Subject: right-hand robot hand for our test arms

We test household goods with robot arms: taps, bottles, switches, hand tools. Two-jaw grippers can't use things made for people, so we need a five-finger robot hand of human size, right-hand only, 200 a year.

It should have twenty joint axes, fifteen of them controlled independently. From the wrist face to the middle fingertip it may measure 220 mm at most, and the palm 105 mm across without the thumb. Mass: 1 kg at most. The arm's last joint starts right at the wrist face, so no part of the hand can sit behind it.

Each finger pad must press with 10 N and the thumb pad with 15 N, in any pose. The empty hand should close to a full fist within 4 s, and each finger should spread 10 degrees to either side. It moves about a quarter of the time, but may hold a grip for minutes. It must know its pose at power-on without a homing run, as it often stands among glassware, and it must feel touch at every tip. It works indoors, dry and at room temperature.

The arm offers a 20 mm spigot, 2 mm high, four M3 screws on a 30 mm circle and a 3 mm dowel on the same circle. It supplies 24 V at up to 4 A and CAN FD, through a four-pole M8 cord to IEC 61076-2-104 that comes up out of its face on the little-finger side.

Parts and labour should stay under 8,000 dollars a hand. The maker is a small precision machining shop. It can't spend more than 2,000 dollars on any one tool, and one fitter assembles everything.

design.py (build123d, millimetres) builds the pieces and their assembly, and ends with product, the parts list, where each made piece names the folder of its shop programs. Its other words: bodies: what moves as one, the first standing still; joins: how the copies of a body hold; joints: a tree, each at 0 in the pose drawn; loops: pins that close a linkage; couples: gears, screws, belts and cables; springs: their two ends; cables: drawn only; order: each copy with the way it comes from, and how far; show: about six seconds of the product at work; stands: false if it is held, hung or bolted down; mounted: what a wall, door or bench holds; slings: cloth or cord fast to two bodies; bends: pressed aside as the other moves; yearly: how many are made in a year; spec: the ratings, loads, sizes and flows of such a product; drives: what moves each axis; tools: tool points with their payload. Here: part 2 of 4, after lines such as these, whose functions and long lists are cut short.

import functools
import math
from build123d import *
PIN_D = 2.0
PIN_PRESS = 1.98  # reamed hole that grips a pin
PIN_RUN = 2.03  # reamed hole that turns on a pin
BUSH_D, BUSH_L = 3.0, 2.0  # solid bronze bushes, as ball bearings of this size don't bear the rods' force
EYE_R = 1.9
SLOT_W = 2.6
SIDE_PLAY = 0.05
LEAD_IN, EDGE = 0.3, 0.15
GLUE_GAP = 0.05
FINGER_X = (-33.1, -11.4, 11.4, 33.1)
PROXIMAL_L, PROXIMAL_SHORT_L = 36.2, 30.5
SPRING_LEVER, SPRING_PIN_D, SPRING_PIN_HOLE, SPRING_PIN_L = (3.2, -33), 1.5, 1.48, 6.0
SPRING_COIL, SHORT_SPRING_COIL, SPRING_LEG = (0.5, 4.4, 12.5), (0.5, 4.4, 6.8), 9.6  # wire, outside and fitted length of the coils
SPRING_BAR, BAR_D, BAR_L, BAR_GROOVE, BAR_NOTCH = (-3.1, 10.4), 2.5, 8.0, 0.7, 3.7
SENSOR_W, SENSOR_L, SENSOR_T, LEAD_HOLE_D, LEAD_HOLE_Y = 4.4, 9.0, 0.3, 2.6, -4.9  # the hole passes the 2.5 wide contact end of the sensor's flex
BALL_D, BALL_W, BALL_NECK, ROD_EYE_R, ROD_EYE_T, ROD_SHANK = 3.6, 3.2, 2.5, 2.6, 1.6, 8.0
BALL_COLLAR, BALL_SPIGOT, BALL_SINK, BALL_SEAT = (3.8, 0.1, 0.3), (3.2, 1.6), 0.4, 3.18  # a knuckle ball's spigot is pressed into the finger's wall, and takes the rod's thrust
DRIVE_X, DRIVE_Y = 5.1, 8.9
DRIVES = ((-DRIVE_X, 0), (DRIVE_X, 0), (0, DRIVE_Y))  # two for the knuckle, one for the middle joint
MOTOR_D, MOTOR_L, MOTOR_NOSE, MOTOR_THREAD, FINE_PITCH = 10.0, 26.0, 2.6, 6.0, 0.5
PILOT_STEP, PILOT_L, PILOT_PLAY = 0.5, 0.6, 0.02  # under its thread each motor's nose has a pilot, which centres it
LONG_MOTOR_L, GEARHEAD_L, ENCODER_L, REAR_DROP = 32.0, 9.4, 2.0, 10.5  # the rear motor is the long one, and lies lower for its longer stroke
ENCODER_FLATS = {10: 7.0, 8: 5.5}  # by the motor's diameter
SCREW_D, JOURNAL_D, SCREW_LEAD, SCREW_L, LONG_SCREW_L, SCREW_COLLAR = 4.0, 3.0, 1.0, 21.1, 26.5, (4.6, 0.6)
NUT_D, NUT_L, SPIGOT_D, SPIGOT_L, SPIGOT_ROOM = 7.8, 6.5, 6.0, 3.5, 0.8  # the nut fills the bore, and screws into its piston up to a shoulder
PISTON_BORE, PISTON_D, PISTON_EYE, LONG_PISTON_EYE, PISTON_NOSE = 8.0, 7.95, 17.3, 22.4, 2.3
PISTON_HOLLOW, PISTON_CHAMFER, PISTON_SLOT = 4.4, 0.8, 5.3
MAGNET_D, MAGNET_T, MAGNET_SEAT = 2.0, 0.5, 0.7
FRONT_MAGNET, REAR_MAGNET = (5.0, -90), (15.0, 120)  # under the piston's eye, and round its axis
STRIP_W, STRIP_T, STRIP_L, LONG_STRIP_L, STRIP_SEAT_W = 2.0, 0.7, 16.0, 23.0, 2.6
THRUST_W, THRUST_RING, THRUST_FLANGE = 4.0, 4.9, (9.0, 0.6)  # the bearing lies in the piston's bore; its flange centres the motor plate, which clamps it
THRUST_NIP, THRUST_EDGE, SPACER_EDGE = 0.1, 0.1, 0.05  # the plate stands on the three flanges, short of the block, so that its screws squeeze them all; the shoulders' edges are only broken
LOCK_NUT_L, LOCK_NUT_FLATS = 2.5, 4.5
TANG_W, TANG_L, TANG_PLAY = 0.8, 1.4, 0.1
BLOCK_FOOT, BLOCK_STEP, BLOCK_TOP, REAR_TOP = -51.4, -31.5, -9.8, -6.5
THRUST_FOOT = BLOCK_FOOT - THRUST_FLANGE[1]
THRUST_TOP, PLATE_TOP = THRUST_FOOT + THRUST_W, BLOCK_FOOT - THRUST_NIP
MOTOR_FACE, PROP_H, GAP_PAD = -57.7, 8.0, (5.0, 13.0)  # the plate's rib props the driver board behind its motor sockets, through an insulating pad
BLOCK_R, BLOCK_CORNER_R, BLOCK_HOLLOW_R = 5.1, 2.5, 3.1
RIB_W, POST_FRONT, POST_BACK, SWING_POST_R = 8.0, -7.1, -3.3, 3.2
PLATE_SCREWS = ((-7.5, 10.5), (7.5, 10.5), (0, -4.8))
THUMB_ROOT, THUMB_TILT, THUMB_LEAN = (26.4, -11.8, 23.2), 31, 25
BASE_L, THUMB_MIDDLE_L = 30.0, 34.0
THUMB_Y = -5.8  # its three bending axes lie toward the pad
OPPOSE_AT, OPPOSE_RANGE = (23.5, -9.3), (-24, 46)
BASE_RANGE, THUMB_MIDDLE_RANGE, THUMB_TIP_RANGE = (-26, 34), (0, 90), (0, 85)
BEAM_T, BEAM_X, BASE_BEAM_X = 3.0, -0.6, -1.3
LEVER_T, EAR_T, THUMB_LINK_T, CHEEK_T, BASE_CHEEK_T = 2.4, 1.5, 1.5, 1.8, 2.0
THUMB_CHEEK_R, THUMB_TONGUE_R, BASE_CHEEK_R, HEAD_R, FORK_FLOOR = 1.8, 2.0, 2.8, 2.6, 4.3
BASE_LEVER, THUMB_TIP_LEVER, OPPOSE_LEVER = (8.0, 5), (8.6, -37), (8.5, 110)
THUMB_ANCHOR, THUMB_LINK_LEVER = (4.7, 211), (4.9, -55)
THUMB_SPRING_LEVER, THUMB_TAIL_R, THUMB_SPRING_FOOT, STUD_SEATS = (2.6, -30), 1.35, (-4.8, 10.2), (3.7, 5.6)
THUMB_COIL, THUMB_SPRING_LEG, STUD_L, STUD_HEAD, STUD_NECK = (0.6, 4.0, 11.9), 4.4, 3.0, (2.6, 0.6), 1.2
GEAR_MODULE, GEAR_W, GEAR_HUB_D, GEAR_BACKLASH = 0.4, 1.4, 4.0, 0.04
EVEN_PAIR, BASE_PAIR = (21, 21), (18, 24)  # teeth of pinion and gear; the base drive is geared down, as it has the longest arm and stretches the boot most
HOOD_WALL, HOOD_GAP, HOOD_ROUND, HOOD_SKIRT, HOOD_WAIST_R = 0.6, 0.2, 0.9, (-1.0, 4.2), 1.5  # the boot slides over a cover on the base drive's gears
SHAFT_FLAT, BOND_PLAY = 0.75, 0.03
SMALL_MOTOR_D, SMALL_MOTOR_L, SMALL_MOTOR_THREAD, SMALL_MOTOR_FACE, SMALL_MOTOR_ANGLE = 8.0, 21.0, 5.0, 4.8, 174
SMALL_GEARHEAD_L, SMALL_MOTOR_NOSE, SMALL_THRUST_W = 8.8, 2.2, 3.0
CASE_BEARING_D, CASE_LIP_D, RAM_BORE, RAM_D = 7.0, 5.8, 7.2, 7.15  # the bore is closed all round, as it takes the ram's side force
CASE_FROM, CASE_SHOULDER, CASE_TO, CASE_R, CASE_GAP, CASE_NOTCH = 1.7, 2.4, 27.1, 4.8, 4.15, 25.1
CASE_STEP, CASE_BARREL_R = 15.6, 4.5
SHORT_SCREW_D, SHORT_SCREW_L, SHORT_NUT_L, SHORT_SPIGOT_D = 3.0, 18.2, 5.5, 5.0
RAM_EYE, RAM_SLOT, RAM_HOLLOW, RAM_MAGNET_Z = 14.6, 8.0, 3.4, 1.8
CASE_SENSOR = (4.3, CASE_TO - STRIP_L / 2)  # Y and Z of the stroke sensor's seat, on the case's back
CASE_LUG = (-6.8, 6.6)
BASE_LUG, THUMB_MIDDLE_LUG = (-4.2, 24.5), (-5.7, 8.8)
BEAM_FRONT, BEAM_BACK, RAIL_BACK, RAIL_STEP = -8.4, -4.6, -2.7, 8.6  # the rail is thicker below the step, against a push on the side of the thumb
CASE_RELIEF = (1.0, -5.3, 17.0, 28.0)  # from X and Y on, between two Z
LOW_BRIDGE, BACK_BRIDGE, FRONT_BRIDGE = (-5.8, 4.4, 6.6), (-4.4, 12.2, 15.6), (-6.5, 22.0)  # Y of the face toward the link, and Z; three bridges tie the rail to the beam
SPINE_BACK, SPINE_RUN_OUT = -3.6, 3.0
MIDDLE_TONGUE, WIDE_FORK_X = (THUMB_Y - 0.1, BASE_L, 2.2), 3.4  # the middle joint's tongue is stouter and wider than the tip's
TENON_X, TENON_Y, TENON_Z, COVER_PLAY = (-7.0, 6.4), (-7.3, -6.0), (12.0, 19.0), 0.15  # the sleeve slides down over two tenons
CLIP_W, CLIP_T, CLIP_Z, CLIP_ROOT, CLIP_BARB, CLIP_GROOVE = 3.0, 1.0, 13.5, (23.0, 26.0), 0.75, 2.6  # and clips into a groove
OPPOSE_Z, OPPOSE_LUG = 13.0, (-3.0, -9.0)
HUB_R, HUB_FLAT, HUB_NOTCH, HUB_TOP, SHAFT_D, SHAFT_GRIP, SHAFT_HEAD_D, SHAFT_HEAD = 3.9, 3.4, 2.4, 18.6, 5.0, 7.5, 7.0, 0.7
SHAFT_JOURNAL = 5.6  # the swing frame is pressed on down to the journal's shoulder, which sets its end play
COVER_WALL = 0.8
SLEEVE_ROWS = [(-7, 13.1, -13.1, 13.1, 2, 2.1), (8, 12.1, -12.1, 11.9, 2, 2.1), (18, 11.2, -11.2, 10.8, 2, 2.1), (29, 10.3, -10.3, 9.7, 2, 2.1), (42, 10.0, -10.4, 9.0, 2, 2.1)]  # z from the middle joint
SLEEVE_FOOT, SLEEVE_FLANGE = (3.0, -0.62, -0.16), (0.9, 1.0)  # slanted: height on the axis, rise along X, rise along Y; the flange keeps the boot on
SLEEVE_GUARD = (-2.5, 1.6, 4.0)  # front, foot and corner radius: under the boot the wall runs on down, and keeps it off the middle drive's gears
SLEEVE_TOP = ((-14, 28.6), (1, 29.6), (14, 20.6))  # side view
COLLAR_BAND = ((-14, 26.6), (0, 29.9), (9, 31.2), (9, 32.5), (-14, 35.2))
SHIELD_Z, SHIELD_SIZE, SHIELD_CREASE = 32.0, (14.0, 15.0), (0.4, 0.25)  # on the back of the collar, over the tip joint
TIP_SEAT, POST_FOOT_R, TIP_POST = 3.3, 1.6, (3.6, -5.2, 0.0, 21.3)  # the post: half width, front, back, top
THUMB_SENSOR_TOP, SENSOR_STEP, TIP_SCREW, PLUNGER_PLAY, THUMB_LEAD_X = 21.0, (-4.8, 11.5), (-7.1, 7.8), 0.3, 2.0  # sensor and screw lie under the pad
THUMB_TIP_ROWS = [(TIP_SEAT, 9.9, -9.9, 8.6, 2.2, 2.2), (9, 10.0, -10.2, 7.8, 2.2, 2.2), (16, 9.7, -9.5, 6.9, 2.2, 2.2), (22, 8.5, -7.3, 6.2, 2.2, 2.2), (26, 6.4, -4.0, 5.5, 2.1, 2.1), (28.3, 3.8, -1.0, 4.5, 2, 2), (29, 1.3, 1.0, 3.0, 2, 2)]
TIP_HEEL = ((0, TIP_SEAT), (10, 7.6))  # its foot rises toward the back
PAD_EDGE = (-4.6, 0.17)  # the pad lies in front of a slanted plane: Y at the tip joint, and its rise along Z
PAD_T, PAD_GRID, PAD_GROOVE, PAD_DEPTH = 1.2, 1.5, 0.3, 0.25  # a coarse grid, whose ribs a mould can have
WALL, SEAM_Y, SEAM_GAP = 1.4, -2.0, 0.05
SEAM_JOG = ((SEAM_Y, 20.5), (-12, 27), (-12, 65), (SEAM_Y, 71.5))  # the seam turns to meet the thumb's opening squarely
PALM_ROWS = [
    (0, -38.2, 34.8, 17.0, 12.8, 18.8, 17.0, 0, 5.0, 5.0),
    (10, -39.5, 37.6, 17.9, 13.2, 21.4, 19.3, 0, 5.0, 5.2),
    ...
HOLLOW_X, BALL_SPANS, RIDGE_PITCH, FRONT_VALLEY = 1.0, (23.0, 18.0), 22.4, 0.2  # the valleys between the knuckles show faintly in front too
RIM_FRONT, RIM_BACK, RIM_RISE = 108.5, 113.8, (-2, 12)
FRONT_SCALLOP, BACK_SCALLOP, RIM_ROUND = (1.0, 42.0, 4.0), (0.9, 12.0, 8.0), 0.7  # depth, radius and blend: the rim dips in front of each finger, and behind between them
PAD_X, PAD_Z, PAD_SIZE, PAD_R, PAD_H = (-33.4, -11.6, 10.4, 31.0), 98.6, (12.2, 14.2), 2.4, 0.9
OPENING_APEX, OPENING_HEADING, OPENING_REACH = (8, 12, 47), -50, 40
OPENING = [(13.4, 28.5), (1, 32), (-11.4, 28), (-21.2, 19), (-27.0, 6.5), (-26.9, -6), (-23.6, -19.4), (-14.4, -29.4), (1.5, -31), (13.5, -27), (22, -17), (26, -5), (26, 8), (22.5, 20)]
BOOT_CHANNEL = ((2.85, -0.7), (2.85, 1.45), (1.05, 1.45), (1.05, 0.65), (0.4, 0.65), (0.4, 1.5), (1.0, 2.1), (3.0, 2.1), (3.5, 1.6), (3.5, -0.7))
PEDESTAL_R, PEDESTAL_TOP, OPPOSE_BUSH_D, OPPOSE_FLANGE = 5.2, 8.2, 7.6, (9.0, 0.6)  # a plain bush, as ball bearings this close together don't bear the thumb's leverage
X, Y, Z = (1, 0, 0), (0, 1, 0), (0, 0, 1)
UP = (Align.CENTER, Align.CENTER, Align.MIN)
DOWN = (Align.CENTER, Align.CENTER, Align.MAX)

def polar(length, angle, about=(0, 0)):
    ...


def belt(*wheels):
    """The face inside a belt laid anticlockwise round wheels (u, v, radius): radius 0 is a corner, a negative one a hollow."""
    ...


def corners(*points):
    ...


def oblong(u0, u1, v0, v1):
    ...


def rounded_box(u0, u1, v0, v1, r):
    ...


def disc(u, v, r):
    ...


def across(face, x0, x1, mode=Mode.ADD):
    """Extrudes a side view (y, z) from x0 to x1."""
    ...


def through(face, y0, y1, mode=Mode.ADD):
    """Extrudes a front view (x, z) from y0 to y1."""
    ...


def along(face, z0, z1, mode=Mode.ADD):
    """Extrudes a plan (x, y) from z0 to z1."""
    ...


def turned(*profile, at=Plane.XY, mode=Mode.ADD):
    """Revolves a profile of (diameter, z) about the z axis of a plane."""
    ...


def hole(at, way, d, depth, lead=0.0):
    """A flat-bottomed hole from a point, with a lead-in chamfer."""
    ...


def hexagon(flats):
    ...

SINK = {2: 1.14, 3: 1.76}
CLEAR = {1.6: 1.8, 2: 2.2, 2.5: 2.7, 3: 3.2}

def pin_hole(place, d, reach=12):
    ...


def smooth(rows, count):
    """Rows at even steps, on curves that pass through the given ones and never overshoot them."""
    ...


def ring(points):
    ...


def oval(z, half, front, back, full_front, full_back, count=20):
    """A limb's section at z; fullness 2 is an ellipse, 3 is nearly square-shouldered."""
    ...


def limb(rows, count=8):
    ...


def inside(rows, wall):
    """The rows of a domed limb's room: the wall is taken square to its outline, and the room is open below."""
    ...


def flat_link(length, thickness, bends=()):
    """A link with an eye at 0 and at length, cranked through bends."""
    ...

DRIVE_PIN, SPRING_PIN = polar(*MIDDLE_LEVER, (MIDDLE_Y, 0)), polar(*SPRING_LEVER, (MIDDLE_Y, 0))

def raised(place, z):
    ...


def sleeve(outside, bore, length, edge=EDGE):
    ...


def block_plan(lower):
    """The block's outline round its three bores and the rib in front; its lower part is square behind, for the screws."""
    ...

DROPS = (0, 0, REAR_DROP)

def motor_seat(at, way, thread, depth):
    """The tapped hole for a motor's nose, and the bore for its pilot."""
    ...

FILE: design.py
def make_motor_plate():
    with BuildPart() as plate:
        along(block_plan(True), MOTOR_FACE - PROP_H, PLATE_TOP)
        along(oblong(-12, 12, -2.6, 15), MOTOR_FACE - PROP_H, MOTOR_FACE, Mode.SUBTRACT)
        for x, y in DRIVES[:2]:
            hole((x, y, MOTOR_FACE), (0, 0, -1), MOTOR_D + 0.4, PROP_H)
        along(oblong(-12, 12, -5.1, 0) - oblong(-RIB_W / 2 + 0.3, RIB_W / 2 - 0.3, -6, 1), MOTOR_FACE - PROP_H, MOTOR_FACE, Mode.SUBTRACT)
        along(disc(0, DRIVE_Y, BLOCK_R - 0.05), MOTOR_FACE - REAR_DROP, MOTOR_FACE)
        for (x, y), drop in zip(DRIVES, DROPS):
            hole((x, y, BLOCK_FOOT), (0, 0, -1), THRUST_FLANGE[0] + PILOT_PLAY, THRUST_FLANGE[1] + drop)
            motor_seat((x, y, MOTOR_FACE - drop), Z, MOTOR_THREAD, BLOCK_FOOT - MOTOR_FACE)
        for x, y in PLATE_SCREWS:
            hole((x, y, BLOCK_FOOT), (0, 0, -1), CLEAR[2], BLOCK_FOOT - MOTOR_FACE + PROP_H)
    return plate.part


SPACER_TUBE = (THRUST_FLANGE[0] - 0.03, PISTON_BORE + 0.03)


def make_bearing_spacer():
    """Carries the rear bore on into the motor plate, and holds the bearing's flange down."""
    return sleeve(*SPACER_TUBE, REAR_DROP, SPACER_EDGE)


def piston(d, spigot, hollow, eye, slot_w, slot_depth, pin_d, magnet_z, magnet_angle):
    """A tube that stands on the ball nut, with a clevis at its far end."""
    top, thread, core = eye + PISTON_NOSE, SPIGOT_L + SPIGOT_ROOM, spigot - FINE_PITCH
    with BuildPart() as tube:
        turned((spigot, 0), (d - 2 * LEAD_IN, 0), (d, LEAD_IN), (d, top - PISTON_CHAMFER), (d - 2 * PISTON_CHAMFER, top), (hollow, top), (hollow, thread + 1 + 0.3 * (core - hollow)), (core, thread + 1), (core, thread), (spigot, thread))
        across(corners((-5, top - slot_depth), (5, top - slot_depth), (5, top), (-5, top)), -slot_w / 2, slot_w / 2, Mode.SUBTRACT)
        pin_hole((0, eye), pin_d)
        hole((*polar(d / 2 - MAGNET_SEAT, magnet_angle), magnet_z), (*polar(1, magnet_angle), 0), MAGNET_D + GLUE_GAP, 2)
    return tube.part


def finger_piston(eye, magnet_drop, magnet_angle):
    return piston(PISTON_D, SPIGOT_D, PISTON_HOLLOW, eye, BALL_W + 2 * SIDE_PLAY, PISTON_SLOT, PIN_PRESS, eye - magnet_drop, magnet_angle)


def make_piston():
    return finger_piston(PISTON_EYE, *FRONT_MAGNET)


def make_long_piston():
    return finger_piston(LONG_PISTON_EYE, *REAR_MAGNET)


def make_lock_nut():
    with BuildPart() as nut:
        add(sleeve(LOCK_NUT_FLATS + 0.8, JOURNAL_D, LOCK_NUT_L, 0.4))
        along(hexagon(LOCK_NUT_FLATS), 0, LOCK_NUT_L, Mode.INTERSECT)
    return nut.part


# ================================================================ bought parts
def make_pin(length, d=PIN_D):
    with BuildPart() as pin:
        turned((0, 0), (0.8 * d, 0), (d, 0.1 * d), (d, length - 0.1 * d), (0.8 * d, length), (0, length))
    return pin.part


def make_cap_screw(d, length):
    head, key = {1.6: (3.0, 1.5), 2: (3.8, 1.5), 3: (5.5, 2.5)}[d]
    with BuildPart() as screw:
        turned((0, -length), (0.75 * d, -length), (d, 0.12 * d - length), (d, 0), (head, 0), (head, d), (0, d))
        along(hexagon(key), 0.45 * d, d, Mode.SUBTRACT)
    return screw.part


def make_pan_screw(length):
    with BuildPart() as screw:
        turned((0, -length), (1.5, -length), (2, 0.24 - length), (2, 0), (4, 0), (4, 0.72), (2.4, 1.6), (0, 1.6))
        for size in ((2, 0.5), (0.5, 2)):
            with Locations((0, 0, 1.6)):
                Box(*size, 0.9, align=DOWN, mode=Mode.SUBTRACT)
    return screw.part


def make_sunk_screw(d, length):
    with BuildPart() as screw:
        turned((0, -length), (0.8 * d, -length), (d, 0.1 * d - length), (d, -0.62 * d), (2.24 * d, 0), (0, 0))
        along(hexagon(0.65 * d), -0.44 * d, 0, Mode.SUBTRACT)
    return screw.part


def make_ring(outside, bore, length):
    with BuildPart() as piece:
        Cylinder(outside / 2, length, align=UP)
        Hole(bore / 2)
    return piece.part


def make_insert():
    with BuildPart() as insert:
        Cylinder(1.5, 3, align=DOWN)
        Hole(1)
    return insert.part


def make_flanged_ring(outside, bore, length, flange):
    """Its flange is at z = 0."""
    with BuildPart() as piece:
        Cylinder(outside / 2, length, align=UP)
        Cylinder(flange[0] / 2, flange[1], align=UP)
        Hole(bore / 2)
    return piece.part


def make_rod_end():
    with BuildPart() as end:
        across(disc(0, 0, ROD_EYE_R), -ROD_EYE_T / 2, ROD_EYE_T / 2)
        turned((0, 2), (1.5, 2), (1.5, 2.8), (2, 3.3), (2, ROD_SHANK), (0, ROD_SHANK))
        Sphere(BALL_D / 2 + 0.02, rotation=(0, 90, 0), mode=Mode.SUBTRACT)
    return end.part


def make_rod_end_ball():
    with BuildPart() as ball:
        Cylinder(BALL_NECK / 2, BALL_W)
        Sphere(BALL_D / 2)
        Box(BALL_D, BALL_D, BALL_W, mode=Mode.INTERSECT)
        Hole((PIN_D - 0.01) / 2)
    return ball.part


def make_tapped_ball():
    """A ball stud, tapped M2; its spigot, at +z, is pressed into the wall, so that it can't turn with its screw."""
    (collar_d, rim, root), (spigot_d, spigot_l), wall = BALL_COLLAR, BALL_SPIGOT, BALL_W / 2
    with BuildPart() as ball:
        Cylinder(BALL_NECK / 2, BALL_W)
        Sphere(BALL_D / 2)
        Box(BALL_D, BALL_D, BALL_W, mode=Mode.INTERSECT)
        turned((0, wall - root), (BALL_NECK, wall - root), (collar_d, wall - rim), (collar_d, wall), (spigot_d, wall), (spigot_d, wall + spigot_l - EDGE), (spigot_d - EDGE, wall + spigot_l), (0, wall + spigot_l))
        hole((0, 0, wall + spigot_l), (0, 0, -1), 2, BALL_W + spigot_l, BALL_SINK)
    return ball.part


def make_bush():
    return sleeve(BUSH_D + 0.02, PIN_RUN, BUSH_L, 0.2)


def make_magnet():
    with BuildPart() as magnet:
        Cylinder(MAGNET_D / 2, MAGNET_T, align=UP)
    return magnet.part


def make_slab(*size):
    with BuildPart() as slab:
        Box(*size, align=UP)
    return slab.part


def extension_spring(length, coil, leg):
    """As fitted: its hooks lie round pins at z = 0 and at length, and its coils end a leg short of the second."""
    wire, outside, coils_l = coil
    ends = (length - leg - coils_l, length - leg)
    with BuildPart() as spring:
        along(disc(0, 0, outside / 2) - disc(0, 0, outside / 2 - wire), *ends)
        for z, end, way in zip((0, length), ends, (-1, 1)):
            r, root = (SPRING_PIN_D + wire) / 2, end - way * wire
            path = Wire([Edge.make_line((0, r, root), (0, r, z)), Edge.make_three_point_arc((0, r, z), (0, 0, z + way * r), (0, -r, z)), Edge.make_line((0, -r, z), (0, -r, z - way * 0.6))])
            sweep(Pos(0, 0, root) * disc(0, r, wire / 2), path)
            through(disc(0, end - way * wire / 2, 0.4 * wire), r, (outside - wire) / 2)
    return spring.part


def finger_spring(proximal_length, coil):
    return extension_spring(math.dist(SPRING_BAR, raised(SPRING_PIN, proximal_length)), coil, SPRING_LEG)


def make_return_spring():
    return finger_spring(PROXIMAL_L, SPRING_COIL)


def make_short_return_spring():
    return finger_spring(PROXIMAL_SHORT_L, SHORT_SPRING_COIL)


def make_ball_screw(length):
    """Ground 4 x 1 screw; its end is threaded M3 for the lock nut and slotted for the motor's tang."""
    collar_d, collar_t = SCREW_COLLAR
    end = -THRUST_W - LOCK_NUT_L
    with BuildPart() as screw:
        turned((0, end), (JOURNAL_D, end), (JOURNAL_D, 0), (collar_d, 0), (collar_d, collar_t), (SCREW_D, collar_t), (SCREW_D, collar_t + length), (0, collar_t + length))
        with Locations((0, 0, end)):
            Box(TANG_W + 2 * TANG_PLAY, 4, TANG_L + 0.1, align=UP, mode=Mode.SUBTRACT)
    return screw.part


def make_ball_nut(d, length, spigot, screw):
    """Its shoulder is at z = 0, its threaded spigot above."""
    with BuildPart() as nut:
        turned((screw + 0.04, -length), (d, -length), (d, 0), (spigot, 0), (spigot, SPIGOT_L), (screw + 0.04, SPIGOT_L))
    return nut.part


def make_short_ball_screw():
    collar_d, collar_t = SCREW_COLLAR
    seat_top = CASE_SHOULDER + SMALL_THRUST_W
    tip = seat_top + collar_t + SHORT_SCREW_L
    with BuildPart() as screw:
        turned((0, 0), (PIN_D, 0), (PIN_D, CASE_SHOULDER), (JOURNAL_D, CASE_SHOULDER), (JOURNAL_D, seat_top), (collar_d, seat_top), (collar_d, seat_top + collar_t), (SHORT_SCREW_D, seat_top + collar_t), (SHORT_SCREW_D, tip), (0, tip))
    return screw.part


def gear_motor(d, length, gearhead, thread, nose):
    """Case of a coreless motor with planetary gearhead; its face is at z = 0, its nose above. It is screwed in by the hexagon of its encoder, and its flex is plugged in afterwards."""
    pilot = thread + PILOT_STEP - PILOT_PLAY
    with BuildPart() as case:
        turned((0, ENCODER_L - length), (d - 0.6, ENCODER_L - length), (d, ENCODER_L + 0.3 - length), (d, -gearhead - 0.3), (d - 0.4, -gearhead), (d, 0.3 - gearhead), (d, 0), (pilot, 0), (pilot, PILOT_L), (thread, PILOT_L), (thread, nose), (PIN_D + 0.06, nose), (PIN_D + 0.06, -4), (0, -4))
        along(hexagon(ENCODER_FLATS[d]), -length, ENCODER_L - length)
    return case.part


def make_gear_motor():
    return gear_motor(MOTOR_D, MOTOR_L, GEARHEAD_L, MOTOR_THREAD, MOTOR_NOSE)


def make_long_gear_motor():
    return gear_motor(MOTOR_D, LONG_MOTOR_L, GEARHEAD_L, MOTOR_THREAD, MOTOR_NOSE)


def make_small_gear_motor():
    return gear_motor(SMALL_MOTOR_D, SMALL_MOTOR_L, SMALL_GEARHEAD_L, SMALL_MOTOR_THREAD, SMALL_MOTOR_NOSE)


def make_motor_shaft():
    foot = THRUST_FOOT - LOCK_NUT_L - MOTOR_FACE
    tip = foot + TANG_L
    with BuildPart() as shaft:
        turned((0, -3.95), (PIN_D, -3.95), (PIN_D, tip), (0, tip))
        for side in (-1, 1):
            through(corners(*[(side * x, z) for x, z in ((TANG_W / 2, foot - 0.1), (2, foot - 0.1), (2, tip), (TANG_W / 2 - 0.2, tip), (TANG_W / 2, tip - LEAD_IN))]), -2, 2, Mode.SUBTRACT)
    return shaft.part


def make_small_motor_shaft():
    with BuildPart() as shaft:
        turned((0, -3.95), (PIN_D, -3.95), (PIN_D, SMALL_MOTOR_FACE), (0, SMALL_MOTOR_FACE))
        along(corners((SHAFT_FLAT, -2), (2, -2), (2, 2), (SHAFT_FLAT, 2)), SMALL_MOTOR_NOSE + 0.1, SMALL_MOTOR_FACE, Mode.SUBTRACT)
    return shaft.part


# ================================================================ thumb
THUMB = Pos(THUMB_ROOT) * Rot(THUMB_TILT, 0, 0) * Rot(0, THUMB_LEAN, 0) * Rot(0, 0, -90)
THUMB_PIVOT = (THUMB_Y, 0)
BASE_EYE, TIP_EYE = polar(*BASE_LEVER, THUMB_PIVOT), polar(*THUMB_TIP_LEVER, THUMB_PIVOT)
THUMB_ANCHOR_PIN, THUMB_LINK_PIN = polar(*THUMB_ANCHOR, THUMB_PIVOT), polar(*THUMB_LINK_LEVER, THUMB_PIVOT)
OPPOSE_EYE, THUMB_TAIL = polar(*OPPOSE_LEVER, OPPOSE_AT), polar(*THUMB_SPRING_LEVER, THUMB_PIVOT)
GEAR_CENTRES = GEAR_MODULE * sum(EVEN_PAIR) / 2
SMALL_MOTOR_AT = polar(GEAR_CENTRES, SMALL_MOTOR_ANGLE)
BEAM_GAP = (BEAM_X - 2 * SIDE_PLAY, BEAM_X + BEAM_T + 2 * SIDE_PLAY)  # between the ears of a drive case
BASE_GAP = (BASE_BEAM_X - 2 * SIDE_PLAY, BASE_BEAM_X + BEAM_T + 2 * SIDE_PLAY)
BASE_SCREW_X, MIDDLE_SCREW_X = BASE_GAP[0] - LEVER_T / 2, BEAM_GAP[1] + LEVER_T / 2
HEAD_X = (BASE_GAP[0] - LEVER_T, BASE_GAP[1] + LEVER_T)  # the swing frame's head, between the base segment's cheeks
BASE_FORK = (HEAD_X[0] - SIDE_PLAY, HEAD_X[1] + SIDE_PLAY)
LINK_GAP = (BEAM_GAP[0] - EAR_T - THUMB_LINK_T - 4 * SIDE_PLAY, BEAM_GAP[0] - EAR_T)
THUMB_LINK_X = LINK_GAP[0] + 2 * SIDE_PLAY
MIDDLE_FORK = (LINK_GAP[0] - SIDE_PLAY, BEAM_X + BEAM_T)  # between the middle segment's cheeks
TONGUE_X, CHEEK_X, RIGHT_CHEEK_X, LEVER_X = MIDDLE_FORK[1] - SIDE_PLAY, MIDDLE_FORK[0] - CHEEK_T, MIDDLE_FORK[1] + CHEEK_T, BEAM_GAP[1] + LEVER_T
CHEEK_ROOM, TONGUE_ROOM = THUMB_CHEEK_R + 0.25, THUMB_TONGUE_R + 0.55
CASE_EAR_X = -LEVER_T / 2 - (BEAM_GAP[1] - BEAM_GAP[0]) - EAR_T
FORK_SIDE = BASE_FORK[1] + BASE_CHEEK_T
THUMB_SPRING_ENDS = (STUD_SEATS[0] + STUD_NECK / 2, *THUMB_SPRING_FOOT), (STUD_SEATS[1] + STUD_NECK / 2, *raised(THUMB_TAIL, BASE_L))


def case_flange(grow=0.0):
    return belt((0, 0, CASE_R + grow), (*SMALL_MOTOR_AT, CASE_GAP + grow))


def make_drive_case():
    """Carries a motor and, beside it, a screw and its ram; it hangs on a pin by its two ears."""
    mx, my = SMALL_MOTOR_AT
    with BuildPart() as case:
        along(case_flange(), CASE_FROM, SMALL_MOTOR_FACE)
        along(disc(0, 0, CASE_R), CASE_FROM, CASE_STEP)
        along(disc(0, 0, CASE_BARREL_R), CASE_STEP, CASE_TO)
        across(belt((*CASE_LUG, EYE_R), (-4.1, CASE_LUG[1] - EYE_R, 0), (-4.1, CASE_FROM, 0), (0, CASE_FROM, 0), (0, CASE_LUG[1] + 3, 0), (-4.5, CASE_LUG[1] + 3, 0)), CASE_EAR_X, LEVER_T / 2)
        across(corners((-10, 0), (CASE_LUG[0] + 2.7, 0), (CASE_LUG[0] + 2.7, 12), (-10, 12)), CASE_EAR_X + EAR_T, -LEVER_T / 2, Mode.SUBTRACT)
        along(disc(mx, my, CASE_GAP) & oblong(mx, 0, -6, 6), SMALL_MOTOR_FACE, CASE_TO, Mode.SUBTRACT)
        hole((0, 0, CASE_TO), (0, 0, -1), RAM_BORE, CASE_TO - CASE_SHOULDER - SMALL_THRUST_W - 0.3, LEAD_IN)
        for plan in (oblong(-SLOT_W / 2, SLOT_W / 2, -6, 0), oblong(0, 6, -SLOT_W / 2, SLOT_W / 2)):  # ways of the lever and of its pin
            along(plan, CASE_NOTCH, CASE_TO, Mode.SUBTRACT)
        through(oblong(-3, 3, CASE_TO - STRIP_L - 0.3, CASE_TO), CASE_SENSOR[0], 6, Mode.SUBTRACT)
        hole((0, 0, CASE_TO), (0, 0, -1), CASE_BEARING_D + BOND_PLAY, CASE_TO - CASE_SHOULDER)
        hole((0, 0, 0), Z, CASE_LIP_D, CASE_SHOULDER)
        motor_seat((mx, my, SMALL_MOTOR_FACE), (0, 0, -1), SMALL_MOTOR_THREAD, SMALL_MOTOR_FACE)
        pin_hole(CASE_LUG, PIN_PRESS)
    return case.part


def make_ram():
    return piston(RAM_D, SHORT_SPIGOT_D, RAM_HOLLOW, RAM_EYE, SLOT_W, RAM_SLOT, PIN_RUN, RAM_MAGNET_Z, 90)


def tip_radius(teeth):
    return GEAR_MODULE * (teeth / 2 + 1)


def gear(teeth, bore):
    pitch_r = GEAR_MODULE * teeth / 2
    base_r, root_r, tip_r = pitch_r * math.cos(math.radians(20)), pitch_r - 1.25 * GEAR_MODULE, tip_radius(teeth)

    def flank(r):
        """Half the angle that a tooth spans at radius r."""
        pressure = math.acos(min(base_r / r, 1))
        return math.degrees((math.pi * GEAR_MODULE / 2 - GEAR_BACKLASH) / (2 * pitch_r) + math.tan(math.radians(20)) - math.radians(20) - math.tan(pressure) + pressure)

    edges = []
    for k in range(teeth):
        at, after = 360 * k / teeth, 360 * (k + 1) / teeth
        up, down = ([polar(r, at + side * flank(r)) for r in (base_r, pitch_r, tip_r)] for side in (-1, 1))
        foot = polar(root_r, at + flank(base_r))
        edges += [Edge.make_line(polar(root_r, at - flank(base_r)), up[0]), Edge.make_three_point_arc(*up), Edge.make_line(up[2], down[2]), Edge.make_three_point_arc(*down), Edge.make_line(down[0], foot), Edge.make_line(foot, polar(root_r, after - flank(base_r)))]
    with BuildPart() as wheel:
        along(Face(Wire(edges)), 0, GEAR_W)
        along(disc(0, 0, GEAR_HUB_D / 2), GEAR_W, CASE_SHOULDER)
        along(bore, 0, CASE_SHOULDER, Mode.SUBTRACT)
    return wheel.part


def make_gear():
    return gear(EVEN_PAIR[1], disc(0, 0, PIN_PRESS / 2))


def make_base_gear():
    return gear(BASE_PAIR[1], disc(0, 0, PIN_PRESS / 2))


def pinion_bore():
    """Slips onto the flat of the motor's shaft."""
    return (disc(0, 0, (PIN_D + BOND_PLAY) / 2) & corners((-2, -2), (SHAFT_FLAT + BOND_PLAY, -2), (SHAFT_FLAT + BOND_PLAY, 2), (-2, 2))).face()


def make_pinion():
    return gear(EVEN_PAIR[0], pinion_bore())


def make_base_pinion():
    return gear(BASE_PAIR[0], pinion_bore())


def make_gear_cover():
    """Stands on the base drive's case, and is bonded to its flange by a skirt; its waist clears the spring's tail."""
    pinion_r, gear_r = (tip_radius(teeth) + HOOD_GAP for teeth in BASE_PAIR)
    big, small = (0, 0, gear_r + HOOD_WALL), (*SMALL_MOTOR_AT, pinion_r + HOOD_WALL)
    near, far = big[2] + HOOD_WAIST_R + 0.05, small[2] + HOOD_WAIST_R + 0.05
    waist = polar(near, SMALL_MOTOR_ANGLE + math.degrees(math.acos((near**2 + GEAR_CENTRES**2 - far**2) / (2 * near * GEAR_CENTRES))))
    with BuildPart() as cover:
        along(belt(big, small, (*waist, -HOOD_WAIST_R)), -HOOD_GAP - HOOD_WALL, HOOD_SKIRT[1])
        fillet(cover.edges().group_by(Axis.Z)[0], HOOD_ROUND)
        along(oblong(-15, 8, -8, HOOD_SKIRT[0]), CASE_FROM, HOOD_SKIRT[1], Mode.SUBTRACT)
        along(case_flange(GLUE_GAP - 0.01), CASE_FROM, HOOD_SKIRT[1], Mode.SUBTRACT)
        for (x, y, _), r in ((big, gear_r), (small, pinion_r)):
            turned((0, -HOOD_GAP), (2 * (r - HOOD_GAP), -HOOD_GAP), (2 * r, 0), (2 * r, HOOD_SKIRT[1]), (0, HOOD_SKIRT[1]), at=Plane((x, y, 0)), mode=Mode.SUBTRACT)
    return cover.part


def swing_head():
    """The head of the swing frame, in the thumb's own axes."""
    with BuildPart() as head:
        across(belt((*THUMB_PIVOT, HEAD_R), (THUMB_Y - 0.2, -7.0, 2), (-1.0, -8.5, 2), (-0.6, -5.6, 1.2), (-2.2, -2.6, -1.6)), *HEAD_X)
        across(belt((*THUMB_PIVOT, HEAD_R - 0.1), (-3, -5, 1), (*BASE_EYE, 2.0)), HEAD_X[0], BASE_GAP[0])
        pin_hole(THUMB_PIVOT, PIN_PRESS)
        pin_hole(BASE_EYE, PIN_PRESS)
    return head.part


HUB_SEAT = PEDESTAL_TOP + OPPOSE_FLANGE[1]
HUB_FOOT = HUB_SEAT + 0.4

def make_swing_frame():
    eye, lever_top, rise = polar(*OPPOSE_LEVER), OPPOSE_Z + LEVER_T / 2, 5 * math.tan(math.radians(THUMB_TILT))
    with BuildPart() as hub:
        turned((0, HUB_SEAT), (SHAFT_HEAD_D, HUB_SEAT), (SHAFT_HEAD_D, HUB_FOOT), (2 * HUB_R, HUB_FOOT), (2 * HUB_R, HUB_TOP + rise), (0, HUB_TOP + rise))
        along(corners((-5, 0), (5, 0), (5, 5), (-5, 5)), lever_top, HUB_TOP + rise, Mode.SUBTRACT)
        along(corners((0.5 - HUB_R, 0), (HUB_R, 0), (HUB_R, HUB_FLAT), (-HUB_NOTCH, HUB_FLAT), (-HUB_NOTCH, HUB_NOTCH), (0.5 - HUB_R, HUB_NOTCH)), lever_top, HUB_TOP + rise)
        across(corners((-5, HUB_TOP - rise), (5, HUB_TOP + rise), (5, 30), (-5, 30)), -5, 5, Mode.SUBTRACT)
    with BuildPart() as frame:
        add(Pos(-OPPOSE_AT[0], -OPPOSE_AT[1]) * THUMB * swing_head())
        along(corners((-10, 0), (10, 0), (10, 10), (-10, 10)), 0, lever_top + 3.4, Mode.SUBTRACT)
        add(hub.part)
        along(belt((0, 0, HUB_FLAT), (*eye, 2.0)), lever_top - LEVER_T, lever_top)
        hole((0, 0, HUB_SEAT), Z, SHAFT_D - 0.02, SHAFT_GRIP + 0.5, EDGE)
        hole((*eye, lever_top - LEVER_T), Z, PIN_PRESS, LEVER_T)
    return frame.part


SHAFT_FOOT, SHAFT_TOP = 0.1, HUB_SEAT + SHAFT_GRIP
OPPOSE_BUSH_L, OPPOSE_BORE, OPPOSE_TIGHT = HUB_SEAT - SHAFT_FOOT - SHAFT_HEAD - SIDE_PLAY, SHAFT_JOURNAL + 0.03, OPPOSE_BUSH_D + 0.03


def make_swing_bush():
    """Its flange is at z = 0, and lies uppermost in the hand."""
    flange_d, flange_t = OPPOSE_FLANGE
    with BuildPart() as bush:
        turned((OPPOSE_BORE, 0), (flange_d, 0), (flange_d, flange_t), (OPPOSE_TIGHT, flange_t), (OPPOSE_TIGHT, OPPOSE_BUSH_L - LEAD_IN), (OPPOSE_TIGHT - 2 * LEAD_IN, OPPOSE_BUSH_L), (OPPOSE_BORE, OPPOSE_BUSH_L))
    return bush.part


def make_swing_shaft():
    with BuildPart() as shaft:
        turned((0, SHAFT_FOOT), (SHAFT_HEAD_D, SHAFT_FOOT), (SHAFT_HEAD_D, SHAFT_FOOT + SHAFT_HEAD), (SHAFT_JOURNAL, SHAFT_FOOT + SHAFT_HEAD), (SHAFT_JOURNAL, HUB_SEAT), (SHAFT_D, HUB_SEAT), (SHAFT_D, SHAFT_TOP - LEAD_IN), (SHAFT_D - 2 * LEAD_IN, SHAFT_TOP), (0, SHAFT_TOP))
    return shaft.part


def make_thumb_base_segment():
    """A fork on the swing frame, a beam under the base drive, and a tongue for the middle segment."""
    joint, anchor = (THUMB_Y, BASE_L), raised(THUMB_ANCHOR_PIN, BASE_L)
    heel, fork = (anchor[0] + 1.6, 22.5, EYE_R), belt((*THUMB_PIVOT, BASE_CHEEK_R), (THUMB_Y + 0.6, 6.5, 1.6), (THUMB_Y - 1.2, 6.5, 1.6))
    throat = (*polar(2 * EYE_R, math.degrees(math.atan2(heel[1] - anchor[1], heel[0] - anchor[0])) - 90, heel), -EYE_R)  # clears the sleeve when the middle joint is bent
    ear_room = belt((*BASE_LUG, 2.3), (0, BASE_LUG[1] - 0.5, 3.2))
    head = belt(MIDDLE_TONGUE, (*anchor, EYE_R), heel, (THUMB_Y + 1.9, BASE_LUG[1], 0)) - ear_room
    side = belt((*THUMB_PIVOT, THUMB_TONGUE_R), (-1.4, 9, -2.6), (-1.4, 19.5, -2.6), (*BASE_LUG, 2.0), MIDDLE_TONGUE, (*anchor, EYE_R), throat)
    with BuildPart() as beam:
        across(side, BASE_BEAM_X, BASE_BEAM_X + BEAM_T)
        across((side & corners((-14, 0), (0, 0), (0, BASE_LUG[1] - 2), (-14, BASE_L + 2))) - ear_room, CHEEK_X, BASE_BEAM_X)  # full width, against a push on the side of the thumb
        across(fork, BASE_FORK[0] - BASE_CHEEK_T, FORK_SIDE)
        across(belt((THUMB_Y + 0.4, 6.5, 1.4), (*THUMB_SPRING_FOOT, 1.5)), CHEEK_X, STUD_SEATS[0])
        across(oblong(-12, 0, -4, FORK_FLOOR), *BASE_FORK, Mode.SUBTRACT)
        across(head, CHEEK_X, WIDE_FORK_X - SIDE_PLAY)
        across(belt((*joint, CHEEK_ROOM), (THUMB_Y + 4, BASE_L, CHEEK_ROOM), (-14, BASE_L + 6, 0), (-14, anchor[1] + EYE_R, 0), (*anchor, -EYE_R)), CHEEK_X, LINK_GAP[0], Mode.SUBTRACT)
        across(oblong(-14, THUMB_Y - EYE_R, anchor[1] - EYE_R - 0.3, BASE_L + 4), *LINK_GAP, Mode.SUBTRACT)
        across(oblong(-14, THUMB_Y - THUMB_TONGUE_R, BASE_L + BEAM_FRONT - THUMB_Y - 0.3, BASE_L + 4), BEAM_GAP[0], WIDE_FORK_X, Mode.SUBTRACT)
        pin_hole(THUMB_PIVOT, BUSH_D)
        pin_hole(BASE_LUG, PIN_RUN)
        pin_hole(joint, PIN_PRESS)
        pin_hole(anchor, PIN_PRESS)
        hole((STUD_SEATS[0], *THUMB_SPRING_FOOT), (-1, 0, 0), SPRING_PIN_HOLE, STUD_L + 1)
    return beam.part


def make_thumb_middle_segment():
    """A frame with two cheeks at each end; the link crosses through its window."""
    joint, r, top = (THUMB_Y, THUMB_MIDDLE_L), THUMB_CHEEK_R, THUMB_MIDDLE_L - TONGUE_ROOM
    anchor_room = (*polar(THUMB_ANCHOR[0], THUMB_ANCHOR[1] - THUMB_MIDDLE_RANGE[1], THUMB_PIVOT), -EYE_R - 0.2)
    link_room = (*raised(THUMB_LINK_PIN, THUMB_MIDDLE_L), -EYE_R - 0.3)
    rail = belt((*THUMB_PIVOT, r), (RAIL_BACK - 2.0, 3.2, 1.5), (RAIL_BACK, BACK_BRIDGE[1] - 2, 0), (RAIL_BACK, BACK_BRIDGE[2], 0), (BEAM_BACK + 1.6, BACK_BRIDGE[2] + 3, -1.6), link_room, (*joint, r), (THUMB_Y - r + 1, 7.3, 1), anchor_room)
    cheek = belt((*THUMB_PIVOT, r), (BEAM_BACK + 1.6, 2.6, -1.6), (BEAM_BACK + 1.6, top - 0.3, -1.6), (*joint, r))
    with BuildPart() as frame:
        across(rail, CHEEK_X, MIDDLE_FORK[0])
        across(rail & oblong(-9, 0, -r - 1, RAIL_STEP), TENON_X[0], CHEEK_X)
        across(cheek & oblong(-9, 0, BACK_BRIDGE[1], THUMB_MIDDLE_L + r + 1), MIDDLE_FORK[1], RIGHT_CHEEK_X)
        across(cheek & oblong(-9, 0, -r - 1, THUMB_MIDDLE_LUG[1] - 2.2), MIDDLE_FORK[1], STUD_SEATS[1])
        across(belt((*THUMB_PIVOT, r - 0.1), (*THUMB_TAIL, THUMB_TAIL_R)), WIDE_FORK_X, STUD_SEATS[1])
        across(oblong(-9, 0, -r - 1, TONGUE_ROOM), MIDDLE_FORK[1], WIDE_FORK_X, Mode.SUBTRACT)
        across(belt((BEAM_FRONT, TONGUE_ROOM, 0), (BEAM_BACK, TONGUE_ROOM, 0), (BEAM_BACK + 1.6, THUMB_MIDDLE_LUG[1] - 3, -1.6), (*THUMB_MIDDLE_LUG, EYE_R), (BEAM_BACK + 1.6, THUMB_MIDDLE_LUG[1] + 3, -1.6), (BEAM_BACK, top, 0), (BEAM_FRONT, top, 0)), BEAM_X, MIDDLE_FORK[1])
        across(oblong(BEAM_FRONT, *FRONT_BRIDGE, top), MIDDLE_FORK[0], BEAM_X)
        across(oblong(BACK_BRIDGE[0], RAIL_BACK, *BACK_BRIDGE[1:]), MIDDLE_FORK[0], BEAM_X)
        across(oblong(LOW_BRIDGE[0], SPINE_BACK, *LOW_BRIDGE[1:]), MIDDLE_FORK[0], BEAM_X)
        across(belt((BEAM_BACK - 0.1, LOW_BRIDGE[1], 0), (SPINE_BACK, LOW_BRIDGE[1], 0), (SPINE_BACK, BACK_BRIDGE[2], 0), (BEAM_BACK - 0.1, BACK_BRIDGE[2] + SPINE_RUN_OUT, 0)), BEAM_X, CASE_RELIEF[0])
        across(oblong(BEAM_BACK, RAIL_BACK, *BACK_BRIDGE[1:]), BEAM_X, BEAM_X + 0.9)
        across(rounded_box(CASE_RELIEF[1], 4, *CASE_RELIEF[2:], 1.6), CASE_RELIEF[0], RIGHT_CHEEK_X, Mode.SUBTRACT)
        for x0, x1 in ((TENON_X[0], CHEEK_X), (RIGHT_CHEEK_X, TENON_X[1])):
            across(oblong(*TENON_Y, *TENON_Z), x0, x1)
        across(oblong(-9, BEAM_FRONT + CLIP_BARB - SIDE_PLAY, CLIP_Z - CLIP_GROOVE, CLIP_Z), BEAM_X, MIDDLE_FORK[1], Mode.SUBTRACT)
        for place in (THUMB_PIVOT, joint):
            pin_hole(place, PIN_RUN)
        hole((BEAM_X, *THUMB_MIDDLE_LUG), X, PIN_RUN, BEAM_T)
        hole((WIDE_FORK_X, *THUMB_TAIL), X, SPRING_PIN_HOLE, STUD_L)
    return frame.part


def make_thumb_spring():
    return extension_spring(math.dist(*THUMB_SPRING_ENDS), THUMB_COIL, THUMB_SPRING_LEG)


def make_spring_stud():
    head_d, head_t = STUD_HEAD
    with BuildPart() as stud:
        turned((0, -STUD_L), (SPRING_PIN_D - 0.3, -STUD_L), (SPRING_PIN_D, 0.15 - STUD_L), (SPRING_PIN_D, 0), (head_d, 0), (head_d - 0.8, head_t), (0, head_t))
    return stud.part


def make_thumb_link():
    return flat_link(math.dist(THUMB_ANCHOR_PIN, raised(THUMB_LINK_PIN, THUMB_MIDDLE_L)), THUMB_LINK_T)


def make_thumb_tip_core():
    half, front, back, top = TIP_POST
    seat = TIP_SEAT - 2 * GLUE_GAP
    shoulder = [(back, -0.5, 0), (back, seat, 0), (front - POST_FOOT_R - 0.3, seat, 0)]
    with BuildPart() as core:
        across(belt((*THUMB_PIVOT, THUMB_TONGUE_R), (*THUMB_LINK_PIN, EYE_R), *shoulder), CHEEK_X, BEAM_GAP[1])
        across(belt((THUMB_Y + CHEEK_ROOM, 0, 0), (*TIP_EYE, 2.0), (back + 0.4, seat, 0), (THUMB_Y + CHEEK_ROOM, seat, 0)), BEAM_GAP[1], LEVER_X)
        across(belt((front - POST_FOOT_R - 0.1, seat, 0), (front, seat - 0.2, 0), (back, seat - 0.2, 0), (back, top, 0), (front, top, 0), (front - POST_FOOT_R, seat + POST_FOOT_R, -POST_FOOT_R)), -half, half)
        across(oblong(front, *SENSOR_STEP, top), -half, half, Mode.SUBTRACT)
        for x0, x1 in ((CHEEK_X, LINK_GAP[0]), (TONGUE_X, BEAM_GAP[1])):
            across(belt((*THUMB_PIVOT, CHEEK_ROOM), (THUMB_Y - 4, 0, CHEEK_ROOM), (THUMB_Y - 1.2, -3.6, CHEEK_ROOM)), x0, x1, Mode.SUBTRACT)
        across(oblong(-10, 4, -9, -0.75), *LINK_GAP, Mode.SUBTRACT)
        across(corners((-10, -9), (4, -9), (4, -1), (THUMB_Y + CHEEK_ROOM, -1), (THUMB_Y + CHEEK_ROOM, -THUMB_TONGUE_R), (-10, -THUMB_TONGUE_R)), *BEAM_GAP, Mode.SUBTRACT)
        for place in (THUMB_PIVOT, THUMB_LINK_PIN, TIP_EYE):
            pin_hole(place, PIN_PRESS)
        hole((0, front, TIP_SCREW[1]), Y, 2, back - front)
    return core.part


def sleeve_body(grow):
    return limb([(z + min(grow, 0) / 2 * (z < 0), half + grow, front - grow, back + grow, *full) for z, half, front, back, *full in SLEEVE_ROWS], 6)


def make_thumb_sleeve():
    (height, rise_x, rise_y), (guard_front, guard_foot, guard_r) = SLEEVE_FOOT, SLEEVE_GUARD
    foot = Plane((0, 0, height), z_dir=(-rise_x, -rise_y, 1))
    face, clip_x = BEAM_FRONT - COVER_PLAY, (BEAM_X, BEAM_X + CLIP_W)
    with BuildPart() as fittings:
        for x0, x1, tenon in ((-12, CHEEK_X - COVER_PLAY, (TENON_X[0] - COVER_PLAY, 0)), (LEVER_X + COVER_PLAY, 12, (0, TENON_X[1] + COVER_PLAY))):
            across(oblong(-12, TENON_Y[1] + 1.1, TENON_Z[0], TENON_Z[1] + 1.5), x0, x1)
            across(oblong(TENON_Y[0] - COVER_PLAY, TENON_Y[1] + COVER_PLAY, 0, TENON_Z[1]), *tenon, Mode.SUBTRACT)
        across(oblong(-12, face, *CLIP_ROOT), *clip_x)
        across(corners((face - CLIP_T, CLIP_ROOT[0]), (face - CLIP_T, CLIP_Z - 2), (face, CLIP_Z - 2), (face + CLIP_BARB, CLIP_Z - 0.6), (face + CLIP_BARB, CLIP_Z - COVER_PLAY), (face, CLIP_Z - COVER_PLAY), (face, CLIP_ROOT[0])), *clip_x)
        add(sleeve_body(-COVER_WALL / 2), mode=Mode.INTERSECT)
    with BuildPart() as below:
        Box(40, 40, 40)
        split(bisect_by=foot, keep=Keep.BOTTOM)
        across(rounded_box(guard_front, 20, guard_foot, 20, guard_r), -20, 0, Mode.SUBTRACT)
    with BuildPart() as cover:
        add(sleeve_body(SLEEVE_FLANGE[0]))
        split(bisect_by=Plane((0, 0, height + SLEEVE_FLANGE[1]), z_dir=foot.z_dir), keep=Keep.BOTTOM)
        split(bisect_by=foot, keep=Keep.TOP)
        add(sleeve_body(0))
        add(sleeve_body(-COVER_WALL), mode=Mode.SUBTRACT)
        add(below.part, mode=Mode.SUBTRACT)
        through(oblong(CHEEK_X - 0.55, WIDE_FORK_X + 0.5, -5, 6.2), -14, -6, Mode.SUBTRACT)  # clears the base segment
        across(corners(*SLEEVE_TOP, (14, 45), (-14, 45)), -14, 14, Mode.SUBTRACT)
        add(fittings.part)
    return cover.part


def collar_blank():
    with BuildPart() as blank:
        across(corners(*COLLAR_BAND), -14, 14)
        through(Pos(0, SHIELD_Z) * Face(Wire.make_ellipse(SHIELD_SIZE[0] / 2, SHIELD_SIZE[1] / 2)), 3, 14)
    return blank.part


def shield_crease():
    width, depth = SHIELD_CREASE
    with BuildPart() as crease:
        across(oblong(6.5, 14, SHIELD_Z - width / 2, SHIELD_Z + width / 2), -SHIELD_SIZE[0] / 2 + 1.5, SHIELD_SIZE[0] / 2 - 1.5)
        add(sleeve_body(GLUE_GAP + COVER_WALL - depth), mode=Mode.SUBTRACT)
    return crease.part


def make_thumb_collar():
    with BuildPart() as collar:
        add(collar_blank())
        add(sleeve_body(GLUE_GAP + COVER_WALL), mode=Mode.INTERSECT)
        add(sleeve_body(GLUE_GAP), mode=Mode.SUBTRACT)
        add(shield_crease(), mode=Mode.SUBTRACT)
    return collar.part


def pad_side(gap=0.0):
    """All that lies in front of the pad's edge."""
    y, rise = PAD_EDGE
    with BuildPart() as side:
        across(corners((-14, 0), (y + gap, 0), (y + gap + 32 * rise, 32), (-14, 32)), -14, 14)
    return side.part


def pad_bed(gap=0.0):
    return limb(inside(THUMB_TIP_ROWS[:-1], PAD_T + gap), 12)


def pad_plunger(grow=0.0):
    """The pad reaches through the tip with this, and presses on the sensor."""
    with BuildPart() as plunger:
        through(rounded_box(-SENSOR_W / 2 - grow, SENSOR_W / 2 + grow, THUMB_SENSOR_TOP - SENSOR_L + 0.8 - grow, THUMB_SENSOR_TOP - 0.8 + grow, 1), -12, SENSOR_STEP[0] - SENSOR_T)
    return plunger.part


def make_thumb_tip():
    (half, front, back, top), (step_y, step_z) = TIP_POST, SENSOR_STEP
    with BuildPart() as tip:
        add(limb(THUMB_TIP_ROWS, 12))
        across(corners((TIP_HEEL[0][0] - 3, 2), (TIP_HEEL[1][0], 2), *TIP_HEEL[::-1]), -14, 14, Mode.SUBTRACT)
        add(pad_side(GLUE_GAP) - pad_bed(GLUE_GAP), mode=Mode.SUBTRACT)
        across(corners((front - POST_FOOT_R, 0), (back + COVER_PLAY, 0), (back + COVER_PLAY, top + COVER_PLAY), (step_y, top + COVER_PLAY), (step_y, step_z + COVER_PLAY), (front, step_z + COVER_PLAY), (front, TIP_SEAT + POST_FOOT_R), (front - POST_FOOT_R, TIP_SEAT)), -half - COVER_PLAY, half + COVER_PLAY, Mode.SUBTRACT)
        across(oblong(front, step_y, step_z, top), -SENSOR_W / 2 - PLUNGER_PLAY, SENSOR_W / 2 + PLUNGER_PLAY, Mode.SUBTRACT)
        add(pad_plunger(PLUNGER_PLAY), mode=Mode.SUBTRACT)
        hole((0, *TIP_SCREW), Y, CLEAR[2], 3, SINK[2])
        hole((0, *TIP_SCREW), (0, -1, 0), CLEAR[2] + 2 * SINK[2], 3)
        across(corners((front - 2.9, 0), (front, 0), (front, step_z + 1), (front - 0.8, step_z + 1), (front - 0.8, TIP_SEAT + 2.4), (front - 2.9, TIP_SEAT + 1)), THUMB_LEAD_X - 0.5, THUMB_LEAD_X + 0.5, Mode.SUBTRACT)  # sensor lead
    return tip.part


@functools.cache
def pad_body():
    """The front of the tip with its grid of grooves."""
    floor = smooth(inside(THUMB_TIP_ROWS, PAD_DEPTH), 100)
    with BuildPart() as lengthwise:
        for k in range(-4, 5):
            x = k * PAD_GRID
            line = [((front + back) / 2 - (back - front) / 2 * (1 - abs(x / half) ** full) ** (1 / full), z) for z, half, front, back, full, _ in floor[::6] if half > abs(x) + 1]
            curve = Edge.make_spline(line)
            across(Face(Wire([curve, *Wire.make_polygon([line[-1], (line[-1][0], 32), (-14, 32), (-14, line[0][1]), line[0]], close=False).edges()])), x - PAD_GROOVE / 2, x + PAD_GROOVE / 2)
    with BuildPart() as crosswise:
        for k in range(1, 16):
            z = TIP_SEAT + k * PAD_GRID
            row = min(floor, key=lambda row: abs(row[0] - z - PAD_GROOVE))
            along(corners((-14, -14), (14, -14), (14, row[2] + 6), (-14, row[2] + 6)) - Face(oval(0, *row[1:])), z, z + PAD_GROOVE)
    with BuildPart() as pad:
        add(limb(THUMB_TIP_ROWS, 12))
        add(pad_side(), mode=Mode.INTERSECT)
        add(lengthwise.part, mode=Mode.SUBTRACT)
        add(crosswise.part, mode=Mode.SUBTRACT)
    return pad.part


def make_thumb_pad():
    with BuildPart() as pad:
        add(pad_body())
        add(pad_bed() - pad_plunger(), mode=Mode.SUBTRACT)
    return pad.part


# ================================================================ palm
@functools.cache
def palm_rows():
    return smooth(PALM_ROWS, 400)


def palm_plan(z, inset=0.0, count=96):
    """Points round the palm at height z, at even steps from the middle of its back; inset moves them in."""
    rows = palm_rows()
    low, high = next(((a, b) for a, b in zip(rows, rows[1:]) if b[0] >= z), rows[-2:])
    _, x0, x1, little, hollow, thumb, back, ridge, square, square_behind = (a + (b - a) * (z - low[0]) / (high[0] - low[0]) for a, b in zip(low, high))
    fine = []
    for k in range(721):
        c, s = polar(1, 90 + k / 2)
        r = (abs(c) ** 3 + abs(s) ** 3) ** (-1 / 3)
        x = (x0 + x1) / 2 + (x1 - x0) / 2 * r * c
        valley = ridge * math.cos(math.pi * x / RIDGE_PITCH) ** 4 * (abs(x) < 1.5 * RIDGE_PITCH)
        if s > 0:
            depth = back - valley
        else:
            swell = (1 - math.cos(math.pi * min(abs(x - HOLLOW_X) / BALL_SPANS[x > HOLLOW_X], 1))) / 2
            depth = hollow + ((thumb if x > HOLLOW_X else little) - hollow) * swell - FRONT_VALLEY * valley
        fine.append(Vector(x, math.copysign(depth, s) * max(1 - abs(r * c) ** (square_behind if c > 0 and s > 0 else square), 0) ** (1 / 2.3), z))
    run = [0.0]
    for a, b in zip(fine, fine[1:]):
        run.append(run[-1] + (b - a).length)
    points, i = [], 0
    for k in range(count):
        while run[i + 1] < run[-1] * k / count:
            i += 1
        step = fine[i + 1] - fine[i]
        points.append(fine[i] + step * ((run[-1] * k / count - run[i]) / step.length) + Vector(-step.Y, step.X).normalized() * inset)
    return points


@functools.cache
def palm_body(inset=0.0):
    past = 0.5 * bool(inset)
    return Solid.make_loft([ring(palm_plan(-past + (PALM_ROWS[-1][0] + 2 * past) * k / 13, inset)) for k in range(14)])


def opening_rays(grow=0.0):
    """From the cone's apex to points round its section."""
    curve, plane = ring(OPENING).edge().geom_adaptor(), Plane((0, 0, 0), x_dir=polar(1, OPENING_HEADING + 90), z_dir=polar(1, OPENING_HEADING))
    spots = [(Vector(*curve.Value(k / 2).Coord()), Vector(*curve.DN(k / 2, 1).Coord()).normalized()) for k in range(2 * len(OPENING))]
    return [plane.from_local_coords(at + Vector(way.Y * grow, -way.X * grow, OPENING_REACH)) for at, way in spots]


def opening_rim(grow, inset):
    """Where these rays come out through the palm."""
    return [max((at for at, _ in palm_body(inset).find_intersection_points(Axis(OPENING_APEX, ray))), key=ray.dot) for ray in opening_rays(grow)]


@functools.cache
def rim_frames():
    """Round the opening's inner edge: each point, the way along the wall from it, and the way off the wall."""
    edge, frames = opening_rim(0, WALL), []
    for k, (at, further) in enumerate(zip(edge, opening_rim(3, WALL))):
        run = (edge[(k + 1) % len(edge)] - edge[k - 1]).normalized()
        away = (further - at - run * run.dot(further - at)).normalized()
        off = run.cross(away)
        frames.append((at, away, off * math.copysign(1, off.dot(Vector(OPENING_APEX) - at))))
    return frames


def under_rim(profile):
    return [[at + away * u + off * v for u, v in profile] for at, away, off in rim_frames()]


def sides(points):
    return [list(pair) for pair in zip(points, points[1:])]


def swept_round(sections):
    """The closed ring of a solid through sections; each is a list of runs of two points (straight) or more (curved)."""
    bands = [[ring(rail) for rail in zip(*runs)] for runs in zip(*sections)]
    return Solid(Shell([Shell.make_loft(rails).face() if len(rails) > 2 else Face.make_surface_from_curves(rails[0].edge(), rails[1].edge()) for rails in bands])).fix()


def scallops(places, top, depth, r, blend):
    """All that lies over a rim with dips in it, seen from the front."""
    half = math.sqrt(depth * (2 * (r + blend) - depth)) + 0.5
    dips = [wheel for x in places for wheel in ((x - half, top - blend, -blend), (x, top - depth + r, r), (x + half, top - blend, -blend))]
    return belt((-60, top, 0), *dips, (60, top, 0), (60, 160, 0), (-60, 160, 0))


@functools.cache
def palm_shell():
    """Both halves in one, before the seam is cut."""
    with BuildPart() as shell:
        add(palm_body())
        for x in PAD_X:
            plan = [p for p in palm_plan(PAD_Z, count=240) if p.Y < 0]
            left, centre, right = (min(plan, key=lambda p: abs(p.X - x - k * PAD_SIZE[0] / 2)) for k in (-1, 0, 1))
            seat = Plane((centre + (left + right) / 2) / 2, x_dir=right - left, z_dir=(right - left).cross(Vector(0, 0.06, 1)))
            with BuildPart(mode=Mode.PRIVATE) as pad:
                along(rounded_box(-PAD_SIZE[0] / 2, PAD_SIZE[0] / 2, -PAD_SIZE[1] / 2, PAD_SIZE[1] / 2, PAD_R), -3, PAD_H)
                fillet(pad.edges().group_by(Axis.Z)[-1], PAD_H)
            add(seat.location * pad.part)
        add(palm_body(WALL), mode=Mode.SUBTRACT)
        across(belt((-40, RIM_FRONT, 0), (RIM_RISE[0], RIM_FRONT + 10, 10), (RIM_RISE[1], RIM_BACK - 5, -5), (40, RIM_BACK, 0), (40, 160, 0), (-40, 160, 0)), -50, 50, Mode.SUBTRACT)
        through(scallops(FINGER_X, RIM_FRONT, *FRONT_SCALLOP), -20, RIM_RISE[0] - 0.5, Mode.SUBTRACT)
        through(scallops((-RIDGE_PITCH, 0, RIDGE_PITCH), RIM_BACK, *BACK_SCALLOP), 0, 25, Mode.SUBTRACT)
        fillet(shell.faces().sort_by(SortBy.AREA)[-1].edges().filter_by_position(Axis.Z, RIM_FRONT - FRONT_SCALLOP[0] - 0.5, RIM_BACK + 1), RIM_ROUND)
        add(Solid.make_loft([ring([ray * share + OPENING_APEX for ray in opening_rays()]) for share in (0.5, 1.3)]), mode=Mode.SUBTRACT)
        add(swept_round([sides(section + section[:1]) for section in under_rim(BOOT_CHANNEL)]))
    return shell.part


def behind_seam(gap):
    """All that lies behind the seam, once that is moved back by gap."""
    with BuildPart() as behind:
        across(oblong(SEAM_Y + gap, 40, -5, 130), -60, 60)
        across(corners(*[(y + 2 * gap, z) for y, z in SEAM_JOG], (0, SEAM_JOG[-1][1]), (0, SEAM_JOG[0][1])), 30, 60)
    return behind.part
